We're building our own ceiling dome camera for shops, stations and car parks, and I need you to design the pan-tilt drive that goes inside it. Guards follow people right under the dome, so pan has to be endless, and tilt has to run from 5° above level to 5° past straight down. Both axes should reach 280°/s. After a power cut the drive has to find its own position with nobody touching it. We expect to make 4,000 a year.

The camera is a bought 23x zoom block: 0.23 kg, 91 mm long, 61 high and 50 wide. It mounts by four M2 holes on a 29.5 x 14 mm rectangle, takes 9 V at 3 W, and has a nine-way, 1 mm pitch flat cable socket at the rear. The housing is settled too. It's round, 190 mm across inside and 240 mm deep for you. The drive hangs in it, camera down, from four guides made for 12 mm round studs, 111 mm over the studs' tips. Each stud sits 43 mm to the side of the pan axis, except one at 47 mm, so the drive only goes in one way round. A floating six-way plug at 3 mm pitch, 39 mm from the pan axis on the side of the odd stud, can be 1.5 mm out of line. It has to mate as the drive is pushed home. It brings 24 V DC, RS-485 and composite video.

Keep the whole thing under 1.5 kg, because someone on a ladder holds it up with one hand, and under 25 W with both axes speeding up. The air in the housing is 0 to 50 °C and sometimes damp, but no rain gets in.

# The design

**What endless pan and 280°/s ask for**

Power, video and data must cross a joint that never stops turning, so the middle of the pan axis belongs to a slip ring. The pan motor has to stand beside it, and the pan bearings round the leads that leave it.

The turning head will weigh about 0.7 kg (estimate). At a 45 mm radius of gyration that is 0.7 x 0.045² = 0.0014 kg m². Reaching 280°/s (4.9 rad/s) in 0.1 s takes 0.0014 x 49 = 0.07 N m. On tilt, I count 0.26 kg for the camera with its case and screws. If its centre of gravity is 10 mm off the axis, it needs 0.026 N m to hold.

**Layout choices**

| Question | Chosen | Also weighed | Why it loses |
|---|---|---|---|
| Wires across pan | 12-way capsule slip ring | Wound cable | It has two ends; pan may have none |
| Reduction | 3:1 toothed belt | Direct drive; 30:1 worm | Direct drive leaves 1.8° full steps, against 0.6°; a worm needs 1,400 rpm from a stepper |
| Camera support | Arm on one side | Fork | It needs a second bearing seat in line across the camera, for a camera that weighs only 2.6 N |
| Tilt motor | Low in the arm, across the pan axis | Behind the arm | The 27 mm motor would start 40 mm off the pan axis: 0.15 kg x 9.81 x 0.053 m = 0.08 N m of overhang |
| Base | Bent plate | Die casting | It needs a die for a part that is flat apart from six flanges |

**Two axes from one motor and one belt**

Both axes use the same NEMA 16 stepper, 0.14 N m at 0.6 A, and the same 120-tooth MXL belt. Pan runs 30 to 90 teeth at 57.7 mm centres, tilt 20 to 60 at 80.2 mm. A 90-tooth tilt pulley, 57.7 mm across, would leave 1 mm a side in the 59.8 mm inside the arm, and no room for a stop.

| | Pan | Tilt |
|---|---|---|
| Peak, 0.14 x 3 less losses | 0.4 N m | 0.4 N m |
| At 280°/s (motor at 140 rpm, 0.41 A): 0.096 x 0.7 x 3 | 0.2 N m | 0.2 N m |
| Needed | 0.07 N m | 0.026 to hold + 0.26 / 12 x (0.091² + 0.061²) x 49 to speed up = 0.04 N m |
| Belt force at peak | 0.4 / 0.0291 = 14 N | 0.4 / 0.0194 = 21 N |
| Slack run at 15 N setting | 8 N | 5 N |

The slack run never goes loose. Each motor slides in slots to set its belt.

**A hollow pan joint**

Two 6804 bearings (20 x 32 x 7) ride on a steel spindle with a 13 mm bore, through which the slip ring's turning leads pass. Both outer rings sit in one bore of a steel sleeve, so they are in line by turning. The belt's middle is 15 mm above the plate's underside and the bearing pair's is at 15.15 mm, so both share the belt's 2 x 15 x cos 19.7° = 28 N almost equally.

A wave washer pushes the inner rings toward a circlip with 40 N. The hanging head's 7 N bears on the circlip, not on the spring.

A small driver turns the slip ring's rotor by its flats, so the leads carry no torque.

**An overhung camera**

The tilt shaft runs in two 688 bearings, 11 mm apart. The belt pulls up toward the motor with 30 N, 8 mm from the nearer one, and loads it with 30 x 19 / 11 = 52 N. The camera's 2.55 N hangs 40 mm from it and takes 2.55 x 51 / 11 = 12 N off again. Even 52 N is small beside a 688's static rating of about 600 N.

The camera's far corner sweeps 53 mm about the tilt axis and clears the motor's pocket by over 5 mm. A dog on the tilt pulley meets stops in the arm 2° beyond each end of the range.

**Finding zero**

Steps are counted, so each axis needs one mark. On pan, a notched disc passes an optical switch. On tilt, a magnet passes a Hall switch.

**Pieces, materials and processes at 4,000 a year**

| Pieces | Material | Process | What it asks of the shape |
|---|---|---|---|
| Base plate, cradle | Aluminium 5052-H32 | Laser cut, bent, drilled, anodised | Bend radius equal to thickness |
| Index disc; sensor strip | Stainless 301; 304 | Laser cut | Flat |
| Spindle, bearing sleeve, spacer, tilt shaft | Steel 11SMnPb30 | Turned, blackened | Seats cut in one set-up |
| Pinion hubs | Aluminium 6061-T6 | Turned | One tapped cross hole |
| Guide studs | Acetal | Turned, tapped | Domed end, to slide into the guides |
| Pan pulley | PBT-GF30 | Moulded round the sleeve | Teeth drawn straight out |
| Arm | PBT-GF30 | Moulded, bearing seats bored | 0.6° draft, one slide for the foot |
| Tilt pulley, pinion bodies | PA6-GF30 | Moulded | Draft |
| Slip ring driver | PA6 | Moulded | Draft, open legs |
| Three circuit boards | FR4 | Etched, placed, soldered | |

PBT takes up little water, so the pulley keeps its grip on the steel in damp air.

**Electronics and leads**

The controller board sits 4 mm off the plate's ceiling side on six posts. Two of these stand 12 mm either side of the housing's connector and take its mating force. The connector's funnel is 1.5 mm wider on every side, just as far as the floating plug can stray.

The slip ring's twelve ways are four for the tilt motor, two for 9 V power, one for the tilt sensor and five for video and data. A board behind the arm shares them out. The camera's flat cable hangs in a free loop between two clips.

**Order of assembly, and service**

1. Build the drive camera up. Fit studs, posts and spindle to the plate.
2. Lay the wave washer on the spindle, slide on the pulley with its bearings, then fit the circlip.
3. Fit the pan motor slack, with its two inner screws snug. Add pinion and belt, draw the motor out with 28 N and clamp the two outer screws. Fit the pan sensor.
4. Lay in the slip ring driver and screw on the arm. Push the slip ring up from below with its small plugs on.
5. Fit the tilt bearings. Slide the tilt shaft, carrying cradle, pulley and belt, into the arm and clip it.
6. Put the tilt motor in 4.5 mm high, with its pinion through the slack belt. Push it down with 30 N and fix it.
7. Fit camera, boards and leads, and stick the hot-surface mark to the arm.

The slip ring comes out from below once its plugs and leads are freed. With the camera off and the leads untied, the pan belt should pass over the arm; that is tight and has to be tried.

**Check against the brief**

| Target | Verdict |
|---|---|
| Endless pan; tilt −5° to 95° | Met: slip ring; stops at −7° and 97° |
| 280°/s | Met by calculation, 0.2 N m available at speed against 0.07 and 0.04 needed |
| Finds its position | One home sensor an axis is fitted; the homing program isn't shown and must be tried before release |
| 190 mm across | Met for the solid parts at 161 mm, about 164 over the sensor's leads; the flat cable's loop is to be tested at every tilt |
| 240 mm deep | Met: 216 mm from lead loop to lens at the worst tilt |
| Guides, camera holes | Met: 12 mm studs at 43 and 47 mm, 2 x 55.5 = 111 mm over the tips; holes 29.5 x 14 mm |
| Plug 1.5 mm out of line | Not shown: the 1.5 mm funnel leaves nothing for board and lug tolerances; add them up and choose a bought header with a funnel that much wider |
| Camera's 9 V at 3 W | Met: 9 V x 0.5 A = 4.5 W |
| Under 1.5 kg | About 1.2 kg by estimate; to be weighed |
| Under 25 W | Met by calculation: 24 V x 0.75 A = 18 W |
| 0 to 50 °C, damp | To be tested |

**Weak spots**

- The tilt motor sits in plastic. Never stopping at 0.41 A, it would run about 44 K above the air (estimate), or 94 °C on the hottest day. A hot run must show that the PBT under its screws keeps the belt tight; if not, a metal plate must take the motor.
- The flat cable's free loop bends to about 4.6 mm radius at the level end of the tilt. Its life needs a test, and the loop must grow if it falls short.
- The pan pinion's weld line may carry 100 of its 105 MPa at the tight end of the press fit (estimate). The bore needs close control, but damp and heat weaken PA6, so this stays open: the knurl's 0.1 mm rise must come down before release.
- There is no brake or encoder. Without power nothing locks the axes, and lost steps stay unnoticed until the next homing. The controller must learn to check its count at every home mark.
- The pan motor's two inner screws lie under the belt, so only the outer two clamp the final setting.
- The controller takes DC only.

**A hot motor within reach on the ladder**

At 94 °C the tilt motor's bare metal burns the hand that takes the drive down. So the arm carries a yellow hot-surface mark (ISO 7010 W017), 25 mm a side, beside the motor on the side free of leads. It stands upright when the drive hangs. The service sheet, still to be written, must order a wait with the 24 V off before anyone takes hold of the drive. The length of that wait isn't known yet: it has to come from a hot run at 50 °C before release.

design.py (build123d, millimetres) builds the pieces and their assembly, and ends with product, the parts list, where each made piece names the folder of its shop programs. Its other words: bodies: what moves as one, the first standing still; joins: how the copies of a body hold; joints: a tree, each at 0 in the pose drawn; stops: copies that meet at the end of a range; couples: gears, screws, belts and cables; cables: drawn only; order: each copy with the way it comes from, and how far; show: about six seconds of the product at work; stands: false if it is held, hung or bolted down; mounted: what a wall, door or bench holds; part_of: the larger machine; in_place: wound, tied or threaded where it sits; yearly: how many are made in a year; spec: the ratings, loads, sizes and flows of such a product; drives: what moves each axis; tools: tool points with their payload. Part 1 of 3:

FILE: design.py
"""Pan-tilt drive of a speed dome: base plate with controller and slip ring, one turning arm, a tilting zoom camera."""
import math

from build123d import *


# ---------------------------------------------------------------- general
DRAFT = 0.6  # on all mouldings
SLOPE = math.tan(math.radians(DRAFT))
LEAD_IN = 0.4
UP = (Align.CENTER, Align.CENTER, Align.MIN)
DOWN = (Align.CENTER, Align.CENTER, Align.MAX)
M2_CLEAR, M3_CLEAR = 2.4, 3.4
TAPPING_PILOT = 1.8  # for 2.2 mm thread-forming screws
PAN_HEADS = {2: (4, 1.6), 2.2: (4.2, 1.8), 3: (5.6, 2.4)}  # ISO 7045 and 7049: head diameter and height
COUNTERSINK, COUNTERSUNK_HEAD = 6.8, 6.72  # ISO 10642 M3
WASHER_D, WASHER_T = 6, 0.5
SMALL_WASHER_D, SMALL_WASHER_T = 4.5, 0.3  # M2
SPRING_WASHER_OD, SPRING_WASHER_S, SPRING_WASHER_B = 5.6, 1, 1  # DIN 7980 M3
STANDOFF_D = 4.2
STUD_D, STUD_L = 3, 10  # flush-head clinch studs
STUD_HEAD_D, STUD_HEAD_T = 4.6, 0.2
CUT_PLAY, MOULD_PLAY = 0.5, 0.3  # on the diameter of a pilot in a laser-cut and in a moulded hole

# ---------------------------------------------------------------- belts: MXL, 3/16 inch wide
BELT_PITCH, BELT_W, BELT_TEETH = 2.032, 4.8, 120
BELT_LAND, BELT_BACK = 0.254, 0.38  # inside and outside the pitch line
BELT_TOOTH = (1.1, 0.72, 0.48)  # root, tip, height
GROOVE_DEPTH, GROOVE_FLOOR, GROOVE_FLANK = 0.7, 0.9, 20
TOOTH_LEAD_IN = 0.9  # at the free end of both big pulleys
PAN_TEETH, PAN_PINION_TEETH = 90, 30
TILT_TEETH, TILT_PINION_TEETH = 60, 20
BELT_LINE = 15  # from a motor's face to the middle of its belt


def pitch_radius(teeth):
    return teeth * BELT_PITCH / math.tau


def belt_centres(big, small):
    """The distance between two pulleys at which the belt is taut."""
    step, centres = pitch_radius(big) - pitch_radius(small), BELT_TEETH * BELT_PITCH / 3
    for _ in range(20):
        lean = math.asin(step / centres)
        centres = ((BELT_TEETH - (big + small) / 2) * BELT_PITCH - 2 * lean * step) / (2 * math.cos(lean))
    return centres


PAN_CENTRES = belt_centres(PAN_TEETH, PAN_PINION_TEETH)
TILT_CENTRES = belt_centres(TILT_TEETH, TILT_PINION_TEETH)

# ---------------------------------------------------------------- stepper motors: NEMA 16 face
MOTOR_SIDE, MOTOR_L, MOTOR_CORNER = 39, 27, 2.5
MOTOR_SQUARE, MOTOR_PILOT, MOTOR_PILOT_H, MOTOR_THREAD = 31, 22, 2, 5.5
MOTOR_SHAFT, MOTOR_SHAFT_L = 5, 20
MOTOR_FLAT, MOTOR_FLAT_L = 2, 15  # from the axis, and from the shaft's end
STACK_FROM, STACK_TO, STACK_CORNER, STACK_SHEETS = 10.5, 20, 8, 12
MOTOR_LEG, MOTOR_NOOK, MOTOR_NOOK_DEEP = 1.8, 8, 2
MOTOR_LEADS = 21.5  # behind the face
MOTOR_HOLES = [(x * MOTOR_SQUARE / 2, y * MOTOR_SQUARE / 2) for x in (-1, 1) for y in (-1, 1)]
TENSION = 0.8  # how far a motor can be drawn beyond the taut place; each belt is set to 15 N a run
PAN_SLACK, TILT_SLACK = 1.5, 4.5  # and slid the other way: the pan belt then clears the pulley's teeth, the tilt belt the pinion's flange

# pinions: a moulded body on a knurled hub, each with one flange; z = 0 is the belt's side of the hub's flange
PINION_FACE, PINION_FLANGE_T, PINION_NECK = 6.2, 0.9, 14.5
SLEEVE_BORE, SLEEVE_GRIP = 5.02, 0.02
SLEEVE_KNURL = 0.1  # deep; its crests rise as much and give the grip, while the plain lands only centre the body
SET_SCREW_D, SET_SCREW_L, SET_SCREW_Z = 3, 5, 7.8  # from the motor's face
PAN_PINION_Z, TILT_PINION_Z = BELT_LINE + PINION_FACE / 2, BELT_LINE - PINION_FACE / 2
PAN_PINION = {"teeth": PAN_PINION_TEETH, "flange": 24.5, "sleeve": 11.5, "neck": 6.5, "boss": 0.2, "screw": SET_SCREW_Z - PAN_PINION_Z}
TILT_PINION = {"teeth": TILT_PINION_TEETH, "flange": 17.5, "sleeve": 7.5, "neck": 0, "boss": 6.5, "screw": TILT_PINION_Z - SET_SCREW_Z}  # boss toward the motor

# ---------------------------------------------------------------- base plate; heights from its underside
PLATE_Z, BASE_TURN = 35.5, -15.5
PLATE_T = 3
PLATE_BEND_R = 3
PLATE_LEFT, PLATE_RIGHT, PLATE_EDGE = -78, 66.5, 49
NOSE_HALF, NOSE_ROOT = 20, -57
LUG_Y, LUG_H = 45, 15
LUGS = [(-51, -34), (35, PLATE_RIGHT)]
KEY_SHIFT = 4  # the far left lug and its stud stand so much further out: the drive enters its housing one way round only
TAB_Y, TAB_H, TAB_HALF = 60, 12.5, 12.5
RELIEF = 3
GUIDE_X, GUIDE_Z = 43, 9
GUIDE_D, GUIDE_BARREL, GUIDE_DOME_D, GUIDE_L = 12, 4.5, 10.8, 10.5
GUIDE_TAP_DRILL, GUIDE_TAPPED, GUIDE_DRILLED, GUIDE_POINT = 2.5, 7.8, 8.6, 140
HOST_SOCKET, HOST_POST_X = (0, 39), 12  # the housing's connector stands between two posts of its own
BOARD_POSTS = [(x, side * y) for x, y in ((-46, 27.5), (60.5, 30)) for side in (-1, 1)]
BOARD_POSTS += [(HOST_SOCKET[0] + side * HOST_POST_X, HOST_SOCKET[1]) for side in (-1, 1)]
BOARD_POST_L = 7
SENSOR_X, SENSOR_POST_Y, SENSOR_POST_L = 39.5, 18, 14
STRIP_W, STRIP_L, STRIP_T = 9, 46, 1
SWITCH_SCREW_Y = 5.5

# ---------------------------------------------------------------- pan joint
PAN_BEARING = {"bore": 20, "outside": 32, "width": 7, "inner": 23.8, "face": 27.6}  # 6804
# Both outer rings are pressed into one bore of a steel sleeve. The inner rings slide on the spindle, and a wave washer pushes them
# toward a circlip with 40 N; the hanging head's weight bears on the circlip, not on the spring.
PAN_SEAT = PAN_BEARING["outside"] - 0.02
PAN_WAVE = {"outside": 25.6, "bore": 21.4, "t": 0.3, "high": 1.4}  # 3.18 high when free
SPACER_L, SPACER_D, SPACER_CHAMFER = 1.5, 31.9, 0.3  # between the outer rings, centred by their bore
HUB_D, HUB_H, HUB_LIP = 35, 17.5, 29  # the bearing sleeve: outside, top, and the bore of its lip and of the spacer
HUB_GROOVE = 34  # the pulley is moulded into this groove and onto a knurl
CIRCLIP_GROOVE, CIRCLIP_T, CIRCLIP_SLOT, CIRCLIP_EDGE = 19, 1.2, 1.3, 1.5  # DIN 471 20 x 1.2
CIRCLIP_B, CIRCLIP_LUG, CIRCLIP_GAP, CIRCLIP_HOLE = 2.6, 4, 3.6, 2
SPINDLE_BORE, SPINDLE_PILOT, SPINDLE_PILOT_L, SPINDLE_SEAT = 13, 16, 2.5, 19.99
SPINDLE_FLANGE, SPINDLE_FLANGE_T, SPINDLE_STEP, SPINDLE_STEP_H = 34, 3, 21.2, 1  # the step centres the wave washer
SPINDLE_SCREW_R, SPINDLE_SCREW_ANGLES, RING_SCREW_ANGLES = 14, (30, 150, 270), (90, 210, 330)
STACK_H = 2 * PAN_BEARING["width"] + SPACER_L
SPINDLE_GROOVE_TOP = SPINDLE_FLANGE_T + PAN_WAVE["high"] + STACK_H + CIRCLIP_T
SPINDLE_H = SPINDLE_GROOVE_TOP + CIRCLIP_EDGE
PULLEY_Z, PULLEY_H = 7, 14.5
HUB_FLOOR = PLATE_T + SPINDLE_FLANGE_T + PAN_WAVE["high"] - PULLEY_Z  # where the lower bearing stands on the lip
HUB_GROOVE_Z = HUB_FLOOR + PAN_BEARING["width"]
PULLEY_WALL, PULLEY_HUB = 2.2, 39
PULLEY_RIBS, PULLEY_RIB_T, INSERT_BOSS_D, DISC_BOSS_D = 8, 1.2, 7.4, 5
FOOT_SCREW_R, FOOT_SCREW_ANGLES = 21, (0, 180, 270)
INSERT_D, INSERT_L, PEG_D, PEG_L, PEG_ANGLE = 4, 5, 3, 2.5, 90
DISC_D, DISC_T = 72, 0.5
DISC_NOTCH, DISC_NOTCH_R, DISC_NOTCH_ANGLE = 5, 31.5, 172
DISC_SCREW_R, DISC_SCREW_ANGLES, DISC_PILOT_L = 21, (45, 135, 225, 315), 7.5
RING_D, RING_L, RING_LOOP = 19, 30, 5.5  # slip ring capsule, and the drop of its leads
LEADS_D, LEADS_ARC, LEADS_FROM, LEADS_TURN = 3.6, 100, (-5.5, 1), -35
LEADS_BEND = RING_LOOP - LEADS_D / 2
RING_FLANGE_T, RING_PILOT_H, RING_ROTOR, RING_ROTOR_H, RING_FLAT = 2, 2, 7.8, 11, 3.2
RING_LEAD_D, RING_LEAD_BEND, RING_LEAD_ROW = 0.7, 5, 6  # the turning leads leave the spindle in two flat rows
DRIVER_D, DRIVER_T, DRIVER_GAP = 31.6, 1, 0.5  # the driver's roof, and its room over and in the spindle
DRIVER_BORE, DRIVER_SLOT, DRIVER_DROP, DRIVER_FUNNEL = 9.8, 6.9, 15.6, 2.2  # the leads' two plugs, 8 x 2.8 at most, pass this bore
LEG_R, LEG_W, LEG_LEAN, TOE_R, TOE_T, TOE_PLAY = 17.9, 4, 0.35, 22, 1.2, 0.2  # four legs, whose toes lie in pockets of the pulley
GUARD_X, GUARD_YS, GUARD_H = 2.8, (-5.5, -11), 2  # two ribs keep the tilt motor off the leads
DRIVER_Z = PULLEY_Z + PULLEY_H - TOE_T - TOE_PLAY
DRIVER_ROOF = PLATE_T + SPINDLE_H + DRIVER_GAP - DRIVER_Z

# ---------------------------------------------------------------- arm: x across, y up from the foot, z forward from the back
FOOT_Z = PLATE_Z + PULLEY_Z + PULLEY_H
ARM_BACK = 40  # from the pan axis
ARM_HALF, ARM_WALL, FOOT_T = 32.1, 2.2, 3.2
WEB, LOW_RIB, ARM_FACE, MOTOR_WALL, MOTOR_FACE, POCKET_FRONT, FOOT_FRONT = 2.5, 4.7, 11, 20.5, 23, 32, 73
GUSSET_LOW, GUSSET_HIGH, SHELF_UNDER, SHELF_TOP = 9.5, 16, 48.4, 50.2
MOTOR_UP = 29
TILT_UP = MOTOR_UP + TILT_CENTRES
MOTOR_ROOM = 20.3
POCKET_BOSSES, POCKET_BOSS_D, POCKET_BOSS_HOLE = [(-27.8, MOTOR_UP), (-27.8, 47.4)], 5.2, 2.4
SPAR_X, SPAR_FROM, SPAR_LEAN, SPAR_T, BAY_TOP = 20, 53.5, 10, 2, 90  # the two slanting spars
RIB_T, RIB_XS, CROSS_RIB, RING_RIB = 1.5, (4.5, 12.2), 61, 30.3
BELT_WINDOW, TONGUE_FROM, CORNER_ROOM_X, CORNER_ROOM_W = 18.4, 52, 25, 8
EJECTOR_D, WEB_EJECTOR, POCKET_EJECTOR = 4.6, (25.5, 59.5), (24.5, 33.5)
SLOT_W, SLOT_FROM, SLOT_TO = 7.4, 60.8, 88
LEDGE_X, LEDGE_Y, LEDGE_T, LEDGE_DEEP, RAIL_X, RAIL_TOP, RAIL_DEEP = 36.7, 73, 1.8, 9, 34.6, 98, 3.5
ARM_BOARD_BOSSES, ARM_BOARD_GAP, ARM_BOSS_D = [(0, 55.8), (-23.5, 83), (23.5, 83)], 5, 5
BOSS_HOLE_END = 1
TILT_BEARING = {"bore": 8, "outside": 16, "width": 5, "inner": 10.6, "face": 12.6}  # 688
TILT_FIXED_SEAT, TILT_FREE_SEAT = TILT_BEARING["outside"] - 0.05, TILT_BEARING["outside"] + 0.02
TILT_SPAN, TILT_BOSS_D, TILT_LAND, WAVE_H = 11, 20.5, 13.4, 0.9
TILT_WAVE = {"outside": 15.6, "bore": 12.8, "t": 0.2, "high": WAVE_H}
TILT_BOSS_END = WEB - TILT_SPAN - TILT_BEARING["width"]
STOP_R, STOP_T, STOP_TOP = 23.5, 4, 9.8  # the two tilt stops inside the rim
STEADY_X, STEADY_D, STEADY_H, STEADY_PLAY = 5.7, 3.6, 4.5, 0.1  # four posts hold the sensor board by its wings

# ---------------------------------------------------------------- tilt joint
TILT_Z = FOOT_Z + TILT_UP
TILT_POSE = 11.6  # the lens's angle above level
TILT_LOW, TILT_HIGH, TILT_OVERRUN = -5, 95, 2  # the controller's limits, and how far beyond them the stops stand
TILT_MIDDLE = (TILT_LOW + TILT_HIGH) / 2
CRADLE_Y, CRADLE_T, CRADLE_BEND_R = 28, 2, 2
CRADLE_FROM, CRADLE_TO, CRADLE_LOW, CRADLE_REACH, CRADLE_LOW_R, CRADLE_TIP_R = -17.5, 30, -30, 52.5, 5, 10
WHEEL_DISC, WHEEL_DISC_T, WHEEL_H, WHEEL_INSIDE = 54, 1.5, 7.5, 33
DOG_FROM, DOG_TO, DOG_ARC, DOG_TOP = 23.8, 26.8, 40, 6  # the stop dog on the tilt pulley
HUB_STUD_R, HUB_STUD_ANGLES = 10.5, (0, 120, 240)
MAGNET_D, MAGNET_R = 3, 24.5
SHAFT_FLANGE, SHAFT_FLANGE_T, SHAFT_PILOT, SHAFT_PILOT_L, SHAFT_SHOULDER = 27.5, 2.5, 7.95, 3.2, 10.4
SHAFT_SEAT, CLIP_GROOVE, CLIP_T, CLIP_PLAY, SHAFT_TAIL = 7.99, 6, 0.7, 0.05, 2.5
SHAFT_SEAT_FROM = ARM_BACK - WEB - CRADLE_Y - WHEEL_DISC_T
SHAFT_SEAT_TO = SHAFT_SEAT_FROM + TILT_SPAN + TILT_BEARING["width"]

# ---------------------------------------------------------------- camera: x toward its rear and z toward its mounting face, from the tilt axis
CAM_HALF, CAM_TOP, CAM_BOTTOM, CAM_FRONT, CAM_REAR = 25, 31.5, -29, -32.6, 44.7
COVER_T, COVER_BEND_R = 0.6, 0.6
COVER_FOLD = COVER_T + COVER_BEND_R
COVER_DEEP = 49.1
LENS_UP, LENS_FRONT, LENS_D, LENS_NOTCH = 2.2, -46.5, 31, 35
VENT_D, VENT_PITCH, VENT_ROWS = 8, 11.3, [(16, 15.1, 2), (-1, 3.8, 3), (-6.7, -7.5, 4), (-1, -18.8, 1)]  # first x, z, count
VENT_SLOT, VENT_SLOT_AT = (19.6, 10.2), (15.7, -20.1)
COVER_WINDOW, COVER_NOTCH, COVER_NOTCH_ZS = (-4.2, 2.4, 19.8), 1.3, (20.4, 25.9)
LENS_BOSS, LENS_BOSS_D, LENS_BOSS_HOLE = (2, 4.2), 4.4, 1.8  # behind a vent
COVER_BENDS_FROM, COVER_BENDS_TO, COVER_FRONT_BEND, COVER_SPLAY, FRONT_SPLAY = -24.8, 34, (-18.3, 20.1), 7, 9
COVER_TOP_END, COVER_BOTTOM_END, COVER_CHIN, COVER_RELIEF, COVER_GAP = 40.2, 38.7, -23.7, 0.8, 1.5
COVER_TABS, COVER_TAB_L = [(19.6, 24.6), (-17.7, -10)], 8.5
REAR_TOP, REAR_DEEP, LIP_DEEP = 27, 48.5, 7
MOUNT_XS, MOUNT_Y = (-8.5, 21), 7
REAR_SCREW_ZS, REAR_SCREW_Y = (22.1, -13.8), 19.5
FRONT_SCREW_ZS, FRONT_SCREW_Y, LIP_END = (LENS_UP + 21, LENS_UP - 21), 21, 4
CAM_FRAME, CAM_FRONT_FRAME, CAM_SOCKET, CAM_THREAD = 38, -26, 44.3, 6
SOCKET_NOTCH_W, SOCKET_NOTCH_FROM = 18, 22.5  # the rear plate leaves the socket and its latch open to a finger
FLEX_W, FLEX_T, FLEX_Y = 10, 0.3, 6  # nine ways at 1 mm, of a grade for repeated bending
FLEX_TWISTS = (-20, 10)  # of its free loop, below the camera's clip and where it stands out furthest
FLEX_UP, FLEX_DEPTH, FLEX_PLAY = 24.5, 3, 0.2  # the camera's socket, and the slit of both sockets
FLEX_NETS = ("CAMERA_RX", "CAMERA_TX", "GND", "CAMERA_9V", "CAMERA_9V", "GND", "VIDEO", "VIDEO_RETURN", "GND")  # from the edge toward the vented side
FLEX_FOLD = (1, 2)  # radius of the rolled 45 degree fold above the arm's clip, at the front and the rear edge

# ---------------------------------------------------------------- boards and plugs
BOARD_T = 1.6
MAIN_LEFT, MAIN_RIGHT, MAIN_HALF, MAIN_NOTCH, MAIN_BORE = -57, 65.5, 45.5, (-36.5, 21.5), 35
MAIN_Z = PLATE_T - BOARD_POST_L
PLUG_PITCH, SOCKET_W, SOCKET_H, PLUG_H, PIN_HOLE = 2, 4.5, 6, 9.5, 0.75  # JST PH
MAIN_SOCKETS = {"motor": (4, -35.5, -27, 0), "sensor": (3, 61, -40, 90), "ring": (12, 22.5, 2, 90)}  # ways, x, y, turn
MAIN_PARTS = {"C1": (-19.2, -23.3, 270), "C2": (-6.1, -24.5, 90), "C5": (23.6, -35, 270), "C6": (26.4, -20, 90), "C7": (-23.2, -36.6, 0),  # x, y, turn
              "L1": (-11.6, -39.2, 0), "L2": (11, -37.5, 0), "U3": (43.2, -24.2, 0), "U8": (-37.5, -37.8, 0)}
CANS = {"C1": (16, 15.2), "C2": (8, 9.8), "C5": (8, 7.7), "C6": (6.3, 8.7), "C7": (4, 4.9)}  # diameter, height
CHOKES = {"L1": (10.2, 3.8), "L2": (12, 9)}  # side, height
CHIP_SOCKET, CHIP_SOCKET_H, CHIP_FLOOR, CHIP_H, CHIP_PITCH, CHIP_LEAD, PROCESSOR_SIDE, TIMER_SIDE = 22.6, 4.7, 1, 3.7, 1.27, 0.45, 16.5, 11.5
CONTACT_GRIP = 0.06  # of plugs and chips in their sockets
HOST_SHELL, HOST_MOUTH, HOST_FLOOR, HOST_FUNNEL, HOST_FUNNEL_L = (14.5, 11.5, 11.4), (10.1, 7.2), 2, 1.5, 2.5  # it catches a plug 1.5 aside
HOST_PITCH, HOST_PIN, HOST_PIN_HOLE = 3, 0.64, 1.02  # Micro-Fit
RING_POWER = ("TILT_A1", "TILT_A2", "TILT_B1", "TILT_B2", "+9V", "GND", "TILT_HOME")
RING_SIGNAL = ("VIDEO", "VIDEO_RETURN", "CAMERA_RX", "CAMERA_TX", "GND")
RING_WAYS = RING_POWER + RING_SIGNAL
ARM_BOARD_HALF, ARM_BOARD_FROM, ARM_BOARD_TO = 27.5, 49, 88  # it leaves the tilt motor's screws free
ARM_MOTOR_SOCKET = (4, 17, 54, 0)
SMALL_PITCH, SMALL_SOCKET_W, SMALL_SOCKET_H, SMALL_PLUG_W, SMALL_PLUG_H = 1, 2.9, 4.25, 2.8, 6.3  # JST SH
SMALL_SOCKETS = {"power": (len(RING_POWER), -19, 63.5), "signal": (len(RING_SIGNAL), -7.5, 63.5)}  # ways, x, y
FLEX_SOCKET, FLEX_SHELL = (23, 66.5), (5.4, 15, 2.4)
HALL_BOARD_W, HALL_BOARD_FROM, HALL_BOARD_UP = 6.6, 29.8, 75.3
HALL_WINGS_W, HALL_WINGS_FROM, HALL_BOARD_TO = 14, 40.4, 44.7
HALL_WAYS = ("+9V", "GND", "TILT_HOME")
HALL_Y, HEADER_Y, HEADER_UP, HEADER_PIN = 31.6, 34.8, 70.5, 0.5
TIE_Y, TIE_UP, TIE_MOUNT = 15.5, 22.5, 12.7
TIE_W, TIE_T, TIE_HEAD = 2.5, 1, (3.6, 4.7, 5)
CLIP_Y, CLIP_UP, CLIP_WALL = 34.6, 50, 0.9
ARM_CLIP = {"length": 13.5, "band": 2.8, "base": 1.6, "pad": 1.9, "lid": 1}  # the pads are 2.8 thick before the lids are latched
CAMERA_CLIP = {"length": 6, "band": 6, "base": 0.9, "pad": 1.3, "lid": 0.8}  # the pad is 2 thick before
CAMERA_CLIP_UP = SOCKET_NOTCH_FROM - CAMERA_CLIP["length"] / 2
SLEEVE_D = 4.2
SWITCH_OUT, SWITCH_LEADS = 4.5, 9.5
HOT_MARK_SIDE, HOT_MARK_T, HOT_MARK_Y = 25, 0.2, 24  # on the arm's left side, level with the tilt motor


# ================================================================ shared features
def polar(radius, angle):
    return radius * math.cos(math.radians(angle)), radius * math.sin(math.radians(angle))


SPINDLE_SPOTS = [polar(SPINDLE_SCREW_R, a) for a in SPINDLE_SCREW_ANGLES]
RING_SPOTS = [polar(SPINDLE_SCREW_R, a) for a in RING_SCREW_ANGLES]
DISC_SPOTS = [polar(DISC_SCREW_R, a) for a in DISC_SCREW_ANGLES]
FOOT_SPOTS = [polar(FOOT_SCREW_R, a) for a in FOOT_SCREW_ANGLES]
HUB_SPOTS = [polar(HUB_STUD_R, a) for a in HUB_STUD_ANGLES]
LUG_SHIFTS = {-1: 0, 1: KEY_SHIFT}  # of the left lug, on the near and the far side
GUIDE_XS = {side: (-GUIDE_X - shift, GUIDE_X) for side, shift in LUG_SHIFTS.items()}


def turned(*outline):
    """A solid of revolution about z from (radius, z) corners."""
    with BuildPart(mode=Mode.PRIVATE) as solid:
        with BuildSketch(Plane.XZ):
            Polygon(*outline, align=None)
        revolve(axis=Axis.Z)
    return solid.part


def block(xs, ys, zs):
    """A box between two values of x, y and z."""
    return Solid.make_box(*(abs(b - a) for a, b in (xs, ys, zs)), Plane((min(xs), min(ys), min(zs))))


def flange(side, at, t, inner, outline, holes=(), rounds=0):
    """A flange bent up from a sheet on z = 0, its outer face at x or y = at. The outline runs (along, height) from one end of the bend to the other."""
    out, along = (Vector(1, 0, 0), Vector(0, 1, 0)) if side == "x" else (Vector(0, 1, 0), Vector(1, 0, 0))
    way, fold = math.copysign(1, at), t + inner
    start, end = outline[0][0], outline[-1][0]
    with BuildPart(mode=Mode.PRIVATE) as bent:
        with BuildSketch(Plane(out * at, along, along.cross(Vector(0, 0, 1)))) as leg:
            Polygon(*outline, align=None)
            if rounds:
                fillet(leg.vertices().group_by(Axis.Y)[-1], rounds)
            for place, height, d in holes:
                with Locations((place, height)):
                    Circle(d / 2, mode=Mode.SUBTRACT)
        extrude(amount=t, dir=out * -way)
        with BuildSketch(Plane(out * (at - way * fold) + along * start + Vector(0, 0, fold), out * way, (out * way).cross(Vector(0, 0, 1)))):
            Circle(fold)
            Circle(inner, mode=Mode.SUBTRACT)
            Rectangle(fold, fold, align=(Align.MIN, Align.MAX), mode=Mode.INTERSECT)
        extrude(amount=abs(end - start), dir=along * math.copysign(1, end - start))
    return bent.part


def square_leg(start, end, fold, height):
    return [(start, fold), (start, height), (end, height), (end, fold)]


def motor_slots(pilot, slack):
    """For a motor's pilot and screws; slack is how far each can move toward the big pulley, which lies on +x."""
    with BuildSketch(mode=Mode.PRIVATE) as slots:
        for d, spots, travel in zip((pilot, M3_CLEAR), ([(0, 0)], MOTOR_HOLES), slack):
            with Locations(*[(x + (travel - TENSION) / 2, y) for x, y in spots]):
                SlotCenterToCenter(travel + TENSION, d)
    return slots.sketch


def toothed_drum(teeth, low, high, true_at, lead_in=0):
    """Drafted MXL teeth from low to high, true to size at the belt's middle. A groove lies on +x."""
    tips, flank = pitch_radius(teeth) - BELT_LAND, math.tan(math.radians(GROOVE_FLANK))
    with BuildPart(mode=Mode.PRIVATE) as drum:
        for z in (low, high):
            grown = (true_at - z) * SLOPE
            root, floor = tips - GROOVE_DEPTH + grown, GROOVE_FLOOR / 2 - 0.7 * grown
            with BuildSketch(Plane.XY.offset(z)):
                Circle(tips + grown)
                with PolarLocations(0, teeth):
                    Polygon((root, -floor), (root + 1, -floor - flank), (root + 1, floor + flank), (root, floor), align=None, mode=Mode.SUBTRACT)
        loft(ruled=True)
        if lead_in:
            add(turned((tips - lead_in, high), (tips + lead_in, high), (tips + lead_in, high - 2 * lead_in)), mode=Mode.SUBTRACT)
    return drum.part


def post(d, low, high):
    """A drafted round post that is d across at high, or, if high is the smaller, hangs down to there."""
    root, tip = d / 2 + abs(high - low) * SLOPE, d / 2
    return Solid.make_cone(*((root, tip) if high > low else (tip, root)), abs(high - low), Plane.XY.offset(min(low, high)))


# ================================================================ base
def make_base_plate():
    fold = PLATE_T + PLATE_BEND_R
    root, tab_root = LUG_Y - fold, TAB_Y - fold
    lugs = {side: [tuple(x - shift for x in LUGS[0]), LUGS[1]] for side, shift in LUG_SHIFTS.items()}

    def edge(side):
        left, right = lugs[side][0][1] + RELIEF, lugs[side][1][0] - RELIEF
        corners = [(PLATE_RIGHT, root), (right, root), (right, PLATE_EDGE), (TAB_HALF, PLATE_EDGE), (TAB_HALF, tab_root),
                   (-TAB_HALF, tab_root), (-TAB_HALF, PLATE_EDGE), (left, PLATE_EDGE), (left, root), (NOSE_ROOT, root), (PLATE_LEFT, NOSE_HALF)]
        return [(x, side * y) for x, y in corners]

    with BuildPart() as plate:
        with BuildSketch():
            Polygon(*edge(1), *edge(-1)[::-1], align=None)
            with Locations(*[(x, side * root) for side, (left, right) in lugs.items() for x in (left[1] + RELIEF / 2, right[0] - RELIEF / 2)]):  # bend reliefs
                SlotOverall(2 * RELIEF, RELIEF, rotation=90, mode=Mode.SUBTRACT)
            Circle((SPINDLE_PILOT + CUT_PLAY) / 2, mode=Mode.SUBTRACT)
            with Locations(*RING_SPOTS):
                Circle(M3_CLEAR / 2, mode=Mode.SUBTRACT)
            with Locations((-PAN_CENTRES, 0)):  # the motor slides to tension the belt
                add(motor_slots(MOTOR_PILOT + CUT_PLAY, (PAN_SLACK, PAN_SLACK)), mode=Mode.SUBTRACT)
            with Locations(*BOARD_POSTS, (SENSOR_X, -SENSOR_POST_Y), (SENSOR_X, SENSOR_POST_Y)):
                Circle(STANDOFF_D / 2, mode=Mode.SUBTRACT)
        extrude(amount=PLATE_T)
        with Locations(*[Location((x, y, 0), (180, 0, 0)) for x, y in SPINDLE_SPOTS]):
            CounterSinkHole(M3_CLEAR / 2, COUNTERSINK / 2, PLATE_T, 90)
        for side in (-1, 1):
            for (start, end), x in zip(lugs[side], GUIDE_XS[side]):
                add(flange("y", side * LUG_Y, PLATE_T, PLATE_BEND_R, square_leg(start, end, fold, LUG_H), [(x, GUIDE_Z, STUD_D)], 1))
            add(flange("y", side * TAB_Y, PLATE_T, PLATE_BEND_R, square_leg(-TAB_HALF, TAB_HALF, fold, TAB_H), rounds=1.5))
    return plate.part


def make_guide_stud():
    """Slides into a guide of the ceiling housing."""
    dome = GUIDE_L - GUIDE_DOME_D / 2
    with BuildPart() as stud:
        with BuildSketch(Plane.XZ):
            with BuildLine():
                Polyline((0, GUIDE_L), (0, 0), (GUIDE_D / 2, 0), (GUIDE_D / 2, GUIDE_BARREL), (GUIDE_DOME_D / 2, dome))
                CenterArc((0, dome), GUIDE_DOME_D / 2, 0, 90)
            make_face()
        revolve(axis=Axis.Z)
        point = GUIDE_DRILLED + GUIDE_TAP_DRILL / 2 / math.tan(math.radians(GUIDE_POINT / 2))
        add(turned((0, 0), (STUD_D / 2, 0), (STUD_D / 2, GUIDE_TAPPED), (GUIDE_TAP_DRILL / 2, GUIDE_TAPPED), (GUIDE_TAP_DRILL / 2, GUIDE_DRILLED), (0, point)), mode=Mode.SUBTRACT)
    return stud.part


def make_pan_spindle():
    c, step, groove = LEAD_IN, SPINDLE_FLANGE_T + SPINDLE_STEP_H, SPINDLE_GROOVE_TOP - CIRCLIP_SLOT
    bore, pilot, rim, seat = SPINDLE_BORE / 2, SPINDLE_PILOT / 2, SPINDLE_FLANGE / 2, SPINDLE_SEAT / 2
    with BuildPart() as spindle:
        with BuildSketch(Plane.XZ):
            Polygon((bore, -SPINDLE_PILOT_L), (pilot - c, -SPINDLE_PILOT_L), (pilot, c - SPINDLE_PILOT_L), (pilot, 0), (rim, 0), (rim, SPINDLE_FLANGE_T),
                    (SPINDLE_STEP / 2, SPINDLE_FLANGE_T), (SPINDLE_STEP / 2, step - c), (SPINDLE_STEP / 2 - c, step), (seat, step), (seat, groove),
                    (CIRCLIP_GROOVE / 2, groove), (CIRCLIP_GROOVE / 2, SPINDLE_GROOVE_TOP), (seat, SPINDLE_GROOVE_TOP), (seat, SPINDLE_H - c), (seat - c, SPINDLE_H),
                    (bore + c, SPINDLE_H), (bore, SPINDLE_H - c), align=None)
        revolve(axis=Axis.Z)
        with Locations(*SPINDLE_SPOTS, *RING_SPOTS):
            Cylinder(3 / 2, SPINDLE_FLANGE_T, align=UP, mode=Mode.SUBTRACT)  # M3
    return spindle.part


def make_sensor_strip():
    with BuildPart() as strip:
        with BuildSketch():
            RectangleRounded(STRIP_W, STRIP_L, 0.5)
            with GridLocations(0, 2 * SENSOR_POST_Y, 1, 2):
                Circle(M3_CLEAR / 2, mode=Mode.SUBTRACT)
            with GridLocations(0, 2 * SWITCH_SCREW_Y, 1, 2):
                Circle(M2_CLEAR / 2, mode=Mode.SUBTRACT)
        extrude(amount=STRIP_T)
    return strip.part


# ================================================================ pinions
def pinion(teeth, flange, sleeve, neck, screw, **_):
    lip, bore = -PINION_FACE - PINION_FLANGE_T, (sleeve - SLEEVE_GRIP) / 2
    with BuildPart() as body:
        add(toothed_drum(teeth, -PINION_FACE, 0, -PINION_FACE / 2))
        with Locations((0, 0, lip)):
            Cylinder(flange / 2, PINION_FLANGE_T, align=UP)
        if neck:
            add(post(PINION_NECK, lip, lip - neck))
            with BuildSketch(Plane.XY.offset(screw + M3_CLEAR / 2 + 0.3)):  # the set screw stands in this slot and keys the body
                Rectangle(M3_CLEAR, PINION_NECK, align=(Align.CENTER, Align.MAX))
            extrude(amount=-neck, taper=-DRAFT, mode=Mode.SUBTRACT)
        add(turned((0, lip - neck), (bore, lip - neck), (bore, -LEAD_IN), (bore + LEAD_IN, 0), (0, 0)), mode=Mode.SUBTRACT)
    return body.part


def pinion_hub(flange, sleeve, neck, boss, screw, **_):
    """A knurled sleeve with the pinion's other flange; its set screw bears on the flat of the motor's shaft."""
    end, top, bore, c = -PINION_FACE - PINION_FLANGE_T - neck, PINION_FLANGE_T + boss, SLEEVE_BORE / 2, min(boss, LEAD_IN)
    with BuildPart() as hub:
        with BuildSketch(Plane.XZ) as section:
            Polygon((bore, end + 0.3), (bore + 0.3, end), (sleeve / 2 - LEAD_IN, end), (sleeve / 2, end + LEAD_IN), (sleeve / 2, 0), (flange / 2, 0), (flange / 2, PINION_FLANGE_T),
                    (PINION_NECK / 2, PINION_FLANGE_T), *([(PINION_NECK / 2, top - c)] if boss > c else []), (PINION_NECK / 2 - c, top), (bore, top), align=None)
            if not neck:  # the shaft enters at the boss
                chamfer(section.vertices().sort_by_distance((bore, top, 0))[0], 0.3)
        revolve(axis=Axis.Z)
        with Locations(Location((0, 0, screw), (90, 0, 0))):
            Cylinder(SET_SCREW_D / 2, PINION_NECK, align=UP, mode=Mode.SUBTRACT)  # M3
    return hub.part


def make_pan_pinion():
    return pinion(**PAN_PINION)


def make_tilt_pinion():
    return pinion(**TILT_PINION)


def make_pan_pinion_hub():
    return pinion_hub(**PAN_PINION)


def make_tilt_pinion_hub():
    return pinion_hub(**TILT_PINION)


# ================================================================ pan link
def make_bearing_sleeve():
    """Holds both pan bearings in one bore. Its ends stand out of the pulley, and centre the index disc and the arm's foot."""
    c, outside, seat, groove_top = LEAD_IN, HUB_D / 2, PAN_SEAT / 2, HUB_GROOVE_Z + SPACER_L
    with BuildPart() as sleeve:
        with BuildSketch(Plane.XZ):
            Polygon((HUB_LIP / 2, -DISC_T), (outside, -DISC_T), (outside, HUB_GROOVE_Z), (HUB_GROOVE / 2, HUB_GROOVE_Z), (HUB_GROOVE / 2, groove_top), (outside, groove_top),
                    (outside, HUB_H - c), (outside - c, HUB_H), (seat + c, HUB_H), (seat, HUB_H - c), (seat, HUB_FLOOR), (HUB_LIP / 2, HUB_FLOOR), align=None)
        revolve(axis=Axis.Z)
    return sleeve.part


def make_bearing_spacer():
    with BuildPart() as spacer:
        with BuildSketch():
            Circle(SPACER_D / 2)
            Circle(HUB_LIP / 2, mode=Mode.SUBTRACT)
        extrude(amount=SPACER_L)
        chamfer(spacer.edges().group_by(Axis.Z)[0].sort_by(SortBy.RADIUS)[-1], SPACER_CHAMFER)
    return spacer.part


def pulley_underside():
    """What is cored out of the pan pulley from below: the ring between hub and rim, less bosses and ribs."""
    rim, deep = pitch_radius(PAN_TEETH) - BELT_LAND - GROOVE_DEPTH - PULLEY_WALL, PULLEY_H - PULLEY_WALL
    with BuildPart(mode=Mode.PRIVATE) as room:
        add(turned((PULLEY_HUB / 2, 0), (rim, 0), (rim - deep * SLOPE, deep), (PULLEY_HUB / 2 + deep * SLOPE, deep)))
        with BuildSketch():
            with PolarLocations((rim + PULLEY_HUB / 2) / 2, PULLEY_RIBS):
                Rectangle(rim - PULLEY_HUB / 2 + 1, PULLEY_RIB_T)
        extrude(amount=deep, taper=-DRAFT, mode=Mode.SUBTRACT)
        with PolarLocations(FOOT_SCREW_R, 4):
            add(post(INSERT_BOSS_D, deep, 0), mode=Mode.SUBTRACT)
        with Locations(*DISC_SPOTS):
            add(post(DISC_BOSS_D, deep, 0), mode=Mode.SUBTRACT)
            add(post(TAPPING_PILOT - 0.1, 0, DISC_PILOT_L))
        with PolarLocations(FOOT_SCREW_R, 4):
            add(post(3.3, 0, PULLEY_H - INSERT_L - 1))
    return room.part


def leg_rooms(reach):
    """Room for the four legs of the slip ring driver, out to that radius."""
    with BuildSketch(mode=Mode.PRIVATE) as rooms:
        for angle in DISC_SCREW_ANGLES[:2]:
            Rectangle(2 * reach, LEG_W + MOULD_PLAY, rotation=angle)
    return rooms.sketch


def make_pan_pulley():
    with BuildPart() as pulley:
        add(toothed_drum(PAN_TEETH, 0, PULLEY_H, BELT_LINE - PULLEY_Z, TOOTH_LEAD_IN))
        add(pulley_underside(), mode=Mode.SUBTRACT)
        Cylinder(HUB_GROOVE / 2, PULLEY_H, align=UP, mode=Mode.SUBTRACT)
        add(make_bearing_sleeve(), mode=Mode.SUBTRACT)
        with Locations(*[(x, y, PULLEY_H) for x, y in FOOT_SPOTS]):
            Cylinder(INSERT_D / 2, INSERT_L + 1, align=DOWN, mode=Mode.SUBTRACT)
        with Locations(*DISC_SPOTS):  # the disc's bosses are cored out above their screws
            add(post(2.4, PULLEY_H, DISC_PILOT_L + 1.2), mode=Mode.SUBTRACT)
        with Locations(polar(FOOT_SCREW_R, PEG_ANGLE)):
            add(post(PEG_D + MOULD_PLAY, PULLEY_H, PULLEY_H - INSERT_L - 1), mode=Mode.SUBTRACT)
        with BuildSketch(Plane.XY.offset(PULLEY_H)):  # pockets for the driver's toes, which the foot covers without clamping them
            add(leg_rooms(TOE_R + 2 * TOE_PLAY))
        extrude(amount=-TOE_T - TOE_PLAY, mode=Mode.SUBTRACT)
    return pulley.part


def make_index_disc():
    with BuildPart() as disc:
        with BuildSketch():
            Circle(DISC_D / 2)
            Circle((HUB_D + CUT_PLAY) / 2, mode=Mode.SUBTRACT)
            with Locations(*DISC_SPOTS):
                Circle(M2_CLEAR / 2, mode=Mode.SUBTRACT)
            with PolarLocations(DISC_NOTCH_R, 1, DISC_NOTCH_ANGLE):
                Rectangle(DISC_D, DISC_NOTCH, align=(Align.MIN, Align.CENTER), mode=Mode.SUBTRACT)
        extrude(amount=DISC_T)
    return disc.part


def driver_underside():
    """The room between the legs of the slip ring driver, up to its roof."""
    return turned((0, 0), (LEG_R + LEG_LEAN, 0), (LEG_R, DRIVER_ROOF), (0, DRIVER_ROOF))


def make_slip_ring_driver():
    """Turns the slip ring's rotor by its two flats, so that the leads carry no torque, and keeps them off the standing spindle."""
    top, leg, mouth = DRIVER_ROOF + DRIVER_T, LEG_R + DRIVER_T, DRIVER_BORE / 2 - 0.1
    with BuildPart() as driver:
        add(turned((0, 0), (TOE_R, 0), (TOE_R, TOE_T), (leg + LEG_LEAN, TOE_T), (leg, top), (0, top)))
        with BuildSketch():
            for angle in DISC_SCREW_ANGLES[:2]:
                Rectangle(3 * TOE_R, LEG_W, rotation=angle)
        extrude(amount=top, taper=DRAFT, mode=Mode.INTERSECT)
        add(driver_underside(), mode=Mode.SUBTRACT)
        with Locations((0, 0, DRIVER_ROOF)):
            Cylinder(DRIVER_D / 2, DRIVER_T, align=UP)
        with BuildSketch(Plane.XY.offset(top)):
            with Locations(*[(way * (GUARD_X + DRIVER_T / 2), sum(GUARD_YS) / 2) for way in (-1, 1)]):
                Rectangle(DRIVER_T, GUARD_YS[0] - GUARD_YS[1])
        extrude(amount=GUARD_H, taper=DRAFT)
        add(post(SPINDLE_BORE - 2 * DRIVER_GAP - 2 * (DRIVER_ROOF + DRIVER_DROP) * SLOPE, DRIVER_ROOF, -DRIVER_DROP))
        with BuildSketch(Plane.XY.offset(-DRIVER_DROP)):
            Circle(DRIVER_BORE / 2)
            Rectangle(DRIVER_SLOT, DRIVER_BORE, mode=Mode.INTERSECT)
        extrude(amount=DRIVER_DROP + DRIVER_ROOF, taper=DRAFT, mode=Mode.SUBTRACT)
        add(turned((0, -DRIVER_DROP), (mouth, -DRIVER_DROP), (RING_FLAT, DRIVER_FUNNEL - DRIVER_DROP), (0, DRIVER_FUNNEL - DRIVER_DROP)), mode=Mode.SUBTRACT)  # lead-in for the rotor
        add(turned((0, DRIVER_ROOF), (mouth, DRIVER_ROOF), (mouth + DRIVER_T, top), (0, top)), mode=Mode.SUBTRACT)  # the leads bend over this flare
    return driver.part


def spar_x(y):
    return SPAR_X + (y - SPAR_FROM) * math.tan(math.radians(SPAR_LEAN))


def arm_back_rooms():
    """What is cored out of the arm from behind: the pinion's room, the belt's way and the two corners above."""
    inside = ARM_HALF - ARM_WALL
    with BuildPart(mode=Mode.PRIVATE) as rooms:
        with BuildSketch():
            with Locations((0, FOOT_T)):
                Rectangle(2 * inside - 0.4, SHELF_UNDER + 0.2 - FOOT_T, align=(Align.CENTER, Align.MIN))
        extrude(amount=MOTOR_WALL, taper=DRAFT)
        with BuildSketch():
            with Locations((0, TONGUE_FROM)):
                Rectangle(2 * BELT_WINDOW, 10, align=(Align.CENTER, Align.MAX))
        extrude(amount=ARM_FACE + 0.6, taper=3)
        with BuildSketch():
            with Locations(*[(way * CORNER_ROOM_X, SPAR_FROM - 1.8) for way in (-1, 1)]):
                Rectangle(CORNER_ROOM_W, 10, align=(Align.CENTER, Align.MAX))
        extrude(amount=ARM_FACE - 1.8, taper=DRAFT)
    return rooms.part


def foot_holes():
    """The foot's pilot bore, its notches for the driver's legs and its screw holes, which a slide forms."""
    with BuildPart(mode=Mode.PRIVATE) as holes:
        with Locations(Location((0, 0, ARM_BACK), (-90, 0, 0))):
            bore = (HUB_D + MOULD_PLAY) / 2 + 0.05
            add(turned((0, 0), (bore + LEAD_IN, 0), (bore, LEAD_IN), (bore - 0.04, FOOT_T + 0.4), (0, FOOT_T + 0.4)))
            with Locations(*FOOT_SPOTS):
                add(post(M3_CLEAR, 0, FOOT_T + 0.4))
        with BuildSketch(Plane(Location((0, 0, ARM_BACK), (-90, 0, 0)))):
            add(leg_rooms(LEG_R + LEG_LEAN + DRIVER_T + LEAD_IN))
            offset(amount=TOE_PLAY, kind=Kind.INTERSECTION)
        extrude(amount=FOOT_T + 0.4, taper=DRAFT)
    return holes.part

def make_arm():
    inside, seat, free = ARM_HALF - ARM_WALL, TILT_FIXED_SEAT / 2, TILT_FREE_SEAT / 2
    with BuildPart() as arm:
        # body, and its side profile with the gussets of the foot
        with BuildSketch():
            with Locations((0, TILT_UP)):
                Circle(ARM_HALF)
                Rectangle(2 * ARM_HALF, TILT_UP + 2, align=(Align.CENTER, Align.MAX))
        extrude(amount=FOOT_FRONT, taper=DRAFT)
        split(bisect_by=Plane.XZ, keep=Keep.BOTTOM)
        with BuildSketch(Plane.YZ) as side:
            Polygon((GUSSET_LOW, FOOT_FRONT), (GUSSET_HIGH, POCKET_FRONT), (SHELF_TOP - 0.2, POCKET_FRONT), (SHELF_TOP + 0.05, ARM_FACE),
                    (2 * TILT_UP, ARM_FACE), (2 * TILT_UP, FOOT_FRONT + 1), (GUSSET_LOW, FOOT_FRONT + 1), align=None)
            fillet(side.vertices().sort_by_distance((GUSSET_HIGH, POCKET_FRONT, 0))[0], 4)
        extrude(amount=ARM_HALF + 1, both=True, mode=Mode.SUBTRACT)

        # motor pocket, with its bosses and ribs
        with BuildSketch(Plane.XY.offset(MOTOR_FACE)):
            floor = FOOT_T + (ARM_BACK - MOTOR_FACE) * SLOPE
            with Locations((0, floor)):
                Rectangle(2 * inside - 1, SHELF_UNDER - floor, align=(Align.CENTER, Align.MIN))
        extrude(amount=FOOT_FRONT - MOTOR_FACE, taper=-DRAFT, mode=Mode.SUBTRACT)
        with BuildSketch(Plane.XY.offset(MOTOR_FACE)):
            with Locations((0, SHELF_TOP)):
                Rectangle(2 * MOTOR_ROOM, 10)
        extrude(amount=FOOT_FRONT - MOTOR_FACE, taper=-DRAFT, mode=Mode.SUBTRACT)
        with BuildSketch(Plane.XY.offset(MOTOR_FACE)):
            with Locations(*[(way * (MOTOR_ROOM + inside) / 2, MOTOR_UP) for way in (-1, 1)]):
                Rectangle(inside - MOTOR_ROOM, RIB_T)
        extrude(amount=POCKET_FRONT - MOTOR_FACE - 1, taper=DRAFT)
        with Locations(*POCKET_BOSSES):
            add(post(POCKET_BOSS_D, MOTOR_FACE, POCKET_FRONT))
            add(post(POCKET_BOSS_HOLE - 0.2, POCKET_FRONT, MOTOR_FACE), mode=Mode.SUBTRACT)
        with GridLocations(2 * inside - 0.8, 0, 2, 1):  # ejector pads in the foot's corners
            with Locations((0, FOOT_T - 0.4)):
                add(post(3, MOTOR_FACE, FOOT_FRONT))

        # upper part: a middle bay and two side bays between the spars
        with BuildSketch(Plane.XY.offset(WEB)):
            low = SHELF_TOP + 0.4
            narrow, wide, knee = spar_x(low) - SPAR_T / 2, spar_x(BAY_TOP + SPAR_T) - SPAR_T / 2, BAY_TOP + SPAR_T
            half = [(narrow, low), (wide, knee), (inside, knee + 2), (inside, TILT_UP)]
            with BuildLine():
                Polyline(*[(-x, y) for x, y in half[::-1]], *half)
                CenterArc((0, TILT_UP), inside, 0, 180)
            make_face()
        extrude(amount=ARM_FACE, taper=-DRAFT, mode=Mode.SUBTRACT)
        with BuildSketch(Plane.XY.offset(WEB)) as bay:
            Polygon((spar_x(SPAR_FROM) + SPAR_T / 2, SPAR_FROM), (inside, SPAR_FROM), (inside, BAY_TOP), (spar_x(BAY_TOP) + SPAR_T / 2, BAY_TOP), align=None)
            fillet(bay.vertices().group_by(Axis.Y)[0], 2)
            mirror(about=Plane.YZ)
        extrude(amount=ARM_FACE, taper=-DRAFT, mode=Mode.SUBTRACT)
        with Locations(*[(way * x, y, z) for (x, y), z in ((WEB_EJECTOR, WEB), (POCKET_EJECTOR, MOTOR_FACE)) for way in (-1, 1)]):  # ejector pads
            Cylinder(EJECTOR_D / 2, 0.3, align=UP)

        # low ribs behind the belt
        with BuildSketch(Plane.XY.offset(WEB)):
            with Locations((0, TILT_UP)):
                Circle(RING_RIB + RIB_T / 2)
                Circle(RING_RIB - RIB_T / 2, mode=Mode.SUBTRACT)
            Rectangle(2 * ARM_HALF, 2 * BAY_TOP, mode=Mode.INTERSECT)
            with Locations((0, CROSS_RIB)):
                Rectangle(2 * spar_x(CROSS_RIB), RIB_T)
            for x, start in zip(RIB_XS, (TONGUE_FROM - 1, CROSS_RIB)):
                with Locations((-x, start), (x, start)):
                    Rectangle(RIB_T, TILT_UP - math.sqrt(RING_RIB**2 - x**2) - start, align=(Align.CENTER, Align.MIN))
            with Locations(ARM_BOARD_BOSSES[0]):
                Rectangle(2 * RIB_XS[0], 5)
        extrude(amount=LOW_RIB - WEB)

        # tilt stops, fast to web and rim
        with BuildSketch(Plane.XY.offset(WEB)):
            with Locations((0, TILT_UP)):
                with PolarLocations(STOP_R, 1, 90 - (TILT_HIGH - TILT_LOW + DOG_ARC) / 2 - TILT_OVERRUN):
                    Rectangle(inside + 1 - STOP_R, STOP_T, align=(Align.MIN, Align.MAX))
            mirror(about=Plane.YZ)
        extrude(amount=STOP_TOP - WEB, taper=DRAFT)

        # rails and ledges for the shroud
        with BuildSketch():
            with Locations((inside + 0.5, LEDGE_Y + 0.2)):
                Rectangle(RAIL_X - inside - 0.5, RAIL_TOP - LEDGE_Y, align=Align.MIN)
            mirror(about=Plane.YZ)
        extrude(amount=RAIL_DEEP, taper=DRAFT)
        with BuildSketch():
            with Locations((inside + 0.5, LEDGE_Y)):
                Rectangle(LEDGE_X - inside - 0.5, LEDGE_T, align=Align.MIN)
            mirror(about=Plane.YZ)
        extrude(amount=LEDGE_DEEP, taper=DRAFT)

        # behind the web: bearing boss with gussets, and the boards' bosses and posts
        with Locations((0, TILT_UP)):
            add(post(TILT_BOSS_D, 0, TILT_BOSS_END))
            for angle in (0, 180):
                with Locations(Rot(0, 0, angle)):
                    add(boss_gusset())
        with Locations(*ARM_BOARD_BOSSES):
            add(post(ARM_BOSS_D, 0, -ARM_BOARD_GAP))
            add(post(TAPPING_PILOT - 0.1, -ARM_BOARD_GAP, BOSS_HOLE_END), mode=Mode.SUBTRACT)
        with Locations((0, HALL_BOARD_UP + BOARD_T / 2)):
            with GridLocations(2 * STEADY_X, BOARD_T + 2 * STEADY_PLAY + STEADY_D, 2, 2):
                r = STEADY_D / 2
                add(turned((0, 0), (r, 0), (r - STEADY_H * SLOPE, LEAD_IN - STEADY_H), (r - LEAD_IN, -STEADY_H), (0, -STEADY_H)))
        add(arm_back_rooms(), mode=Mode.SUBTRACT)

        # openings
        with Locations((0, TILT_UP)):
            front, rear = WEB - TILT_BEARING["width"], TILT_BOSS_END + TILT_BEARING["width"] + WAVE_H
            add(turned((0, WEB), (0, TILT_BOSS_END), (free + LEAD_IN, TILT_BOSS_END), (free, TILT_BOSS_END + LEAD_IN), (free, rear), (TILT_LAND / 2, rear),
                       (TILT_LAND / 2 + 0.06, front), (seat, front), (seat, WEB - LEAD_IN), (seat + LEAD_IN, WEB)), mode=Mode.SUBTRACT)
        with BuildSketch():
            with Locations((0, (SLOT_FROM + SLOT_TO) / 2)):  # the home sensor stands through here
                RectangleRounded(SLOT_W, SLOT_TO - SLOT_FROM, 2.5)
        extrude(amount=LOW_RIB, taper=-DRAFT, mode=Mode.SUBTRACT)
        with BuildSketch(Plane.XY.offset(MOTOR_WALL)):  # the motor goes in high, with its pinion through the slack belt, and slides down to tension it
            with Locations(Location((0, MOTOR_UP), 90)):
                add(motor_slots(MOTOR_PILOT + MOULD_PLAY, (TILT_SLACK, TENSION)))
        extrude(amount=MOTOR_FACE - MOTOR_WALL, taper=-DRAFT, mode=Mode.SUBTRACT)
        add(foot_holes(), mode=Mode.SUBTRACT)
        with Locations(Location((0, 0, ARM_BACK - FOOT_SCREW_R), (90, 0, 0))):  # the peg clocks the arm on the pulley
            add(turned((0, 0), (PEG_D / 2, 0), (PEG_D / 2 - 0.03, PEG_L - LEAD_IN), (PEG_D / 2 - LEAD_IN, PEG_L), (0, PEG_L)))
    return arm.part


def boss_gusset():
    with BuildPart(mode=Mode.PRIVATE) as gusset:
        with BuildSketch(Plane.XY.offset(TILT_BOSS_END)):
            with Locations((TILT_BOSS_D / 2 - 1, 0)):
                Rectangle(ARM_HALF - TILT_BOSS_D / 2 - 2, RIB_T, align=(Align.MIN, Align.CENTER))
        extrude(amount=-TILT_BOSS_END, taper=-DRAFT)
        with BuildSketch(Plane.XZ):
            Polygon((0, 0), (0, TILT_BOSS_END + 2), (TILT_BOSS_D / 2, TILT_BOSS_END + 2), (ARM_HALF - 5, 0), align=None)
        extrude(amount=RIB_T, both=True, mode=Mode.INTERSECT)
    return gusset.part


# ================================================================ tilt link
def make_tilt_pulley():
    with BuildPart() as pulley:
        Cylinder(WHEEL_DISC / 2, WHEEL_DISC_T, align=UP)
        add(toothed_drum(TILT_TEETH, WHEEL_DISC_T, WHEEL_H, ARM_BACK - MOTOR_FACE + BELT_LINE - CRADLE_Y, TOOTH_LEAD_IN))
        add(post(WHEEL_INSIDE, WHEEL_H, WHEEL_DISC_T), mode=Mode.SUBTRACT)
        with BuildSketch(Plane.XY.offset(WHEEL_DISC_T)):  # the dog runs between the arm's two stops
            Circle(DOG_TO)
            Circle(DOG_FROM, mode=Mode.SUBTRACT)
            Polygon((0, 0), *[polar(2 * DOG_TO, -90 - TILT_MIDDLE + way * DOG_ARC / 2) for way in (-1, 1)], align=None, mode=Mode.INTERSECT)
        extrude(amount=DOG_TOP - WHEEL_DISC_T, taper=DRAFT)
        with BuildSketch():
            Circle(SHAFT_PILOT / 2 + 0.1)
            with Locations(*HUB_SPOTS):
                Circle(M3_CLEAR / 2)
            with Locations((0, MAGNET_R)):  # over the sensor when the lens is level
                Circle(MAGNET_D / 2 + 0.1)
        extrude(amount=WHEEL_DISC_T, mode=Mode.SUBTRACT)
    return pulley.part


def make_tilt_shaft():
    c, pilot, seat, end = LEAD_IN, SHAFT_PILOT / 2, SHAFT_SEAT / 2, SHAFT_SEAT_TO + SHAFT_TAIL
    groove = SHAFT_SEAT_TO + CLIP_T + CLIP_PLAY
    with BuildPart() as shaft:
        with BuildSketch(Plane.XZ):
            Polygon((0, -SHAFT_PILOT_L), (pilot - c, -SHAFT_PILOT_L), (pilot, c - SHAFT_PILOT_L), (pilot, 0), (SHAFT_FLANGE / 2, 0), (SHAFT_FLANGE / 2, SHAFT_FLANGE_T),
                    (SHAFT_SHOULDER / 2, SHAFT_FLANGE_T), (SHAFT_SHOULDER / 2, SHAFT_SEAT_FROM), (seat, SHAFT_SEAT_FROM), (seat, SHAFT_SEAT_TO),
                    (CLIP_GROOVE / 2, SHAFT_SEAT_TO), (CLIP_GROOVE / 2, groove), (seat, groove), (seat, end - c), (seat - c, end), (0, end), align=None)
        revolve(axis=Axis.Z)
        with Locations(*HUB_SPOTS):
            Cylinder(M3_CLEAR / 2, SHAFT_FLANGE_T, align=UP, mode=Mode.SUBTRACT)
    return shaft.part


def make_cradle():
    fold, top = CRADLE_T + CRADLE_BEND_R, CAM_TOP + CRADLE_T
    with BuildPart() as cradle:
        with BuildSketch() as upright:
            with Locations((CRADLE_FROM, CRADLE_LOW)):
                Rectangle(CRADLE_TO - CRADLE_FROM, top - fold - CRADLE_LOW, align=Align.MIN)
            fillet(upright.vertices().group_by(Axis.Y)[0], CRADLE_LOW_R)
            Circle(TILT_BEARING["bore"] / 2, mode=Mode.SUBTRACT)
            with Locations(*HUB_SPOTS):
                Circle(STUD_D / 2, mode=Mode.SUBTRACT)  # for clinch studs
        extrude(amount=CRADLE_T)
        holes = [(x, CRADLE_Y + y, M2_CLEAR) for x in MOUNT_XS for y in (-MOUNT_Y, MOUNT_Y)]
        add(flange("y", top, CRADLE_T, CRADLE_BEND_R, square_leg(CRADLE_FROM, CRADLE_TO, fold, CRADLE_REACH), holes, CRADLE_TIP_R))
    return cradle.part


# ================================================================ circuit boards, parts on +z
def pin_row(ways, x, y, turn):
    return [(x + dx, y + dy) for dx, dy in (polar((k - (ways - 1) / 2) * PLUG_PITCH, turn) for k in range(ways))]


def main_board_outline():
    x, y = MAIN_NOTCH
    return [(MAIN_RIGHT, -MAIN_HALF), (MAIN_RIGHT, MAIN_HALF), (MAIN_LEFT, MAIN_HALF), (MAIN_LEFT, y), (x, y), (x, -y), (MAIN_LEFT, -y), (MAIN_LEFT, -MAIN_HALF)]


def make_controller_board():
    with BuildPart() as board:
        with BuildSketch() as shape:
            Polygon(*main_board_outline(), align=None)
            fillet(shape.vertices(), 1)
            Circle(MAIN_BORE / 2, mode=Mode.SUBTRACT)
            with Locations(*[(x, -y) for x, y in BOARD_POSTS]):
                Circle(3.2 / 2, mode=Mode.SUBTRACT)
            with Locations((HOST_SOCKET[0], -HOST_SOCKET[1])):
                with GridLocations(HOST_PITCH, HOST_PITCH, 3, 2):
                    Circle(HOST_PIN_HOLE / 2, mode=Mode.SUBTRACT)
            with Locations(*[(x, -y) for socket in MAIN_SOCKETS.values() for x, y in pin_row(*socket)]):
                Circle(PIN_HOLE / 2, mode=Mode.SUBTRACT)
        extrude(amount=BOARD_T)
    return board.part


def make_arm_board():
    with BuildPart() as board:
        with BuildSketch():
            with Locations((0, -(ARM_BOARD_FROM + ARM_BOARD_TO) / 2)):
                RectangleRounded(2 * ARM_BOARD_HALF, ARM_BOARD_TO - ARM_BOARD_FROM, 1)
            with Locations(*[(x, -y) for x, y in ARM_BOARD_BOSSES]):
                Circle(2.5 / 2, mode=Mode.SUBTRACT)
            with Locations(*[(x, -y) for socket in (ARM_MOTOR_SOCKET, (3, 0, HEADER_UP, 0)) for x, y in pin_row(*socket)]):
                Circle(PIN_HOLE / 2, mode=Mode.SUBTRACT)
        extrude(amount=BOARD_T)
    return board.part


def make_tilt_sensor_board():
    with BuildPart() as board:
        with BuildSketch() as shape:
            with Locations((0, HALL_BOARD_TO)):
                Rectangle(HALL_BOARD_W, HALL_BOARD_TO - HALL_BOARD_FROM, align=(Align.CENTER, Align.MAX))
                Rectangle(HALL_WINGS_W, HALL_BOARD_TO - HALL_WINGS_FROM, align=(Align.CENTER, Align.MAX))
            fillet(shape.vertices(), 0.5)
            with Locations(*pin_row(3, 0, HEADER_Y, 0), *pin_row(3, 0, HALL_Y, 0)):
                Circle(PIN_HOLE / 2, mode=Mode.SUBTRACT)
        extrude(amount=BOARD_T)
    return board.part
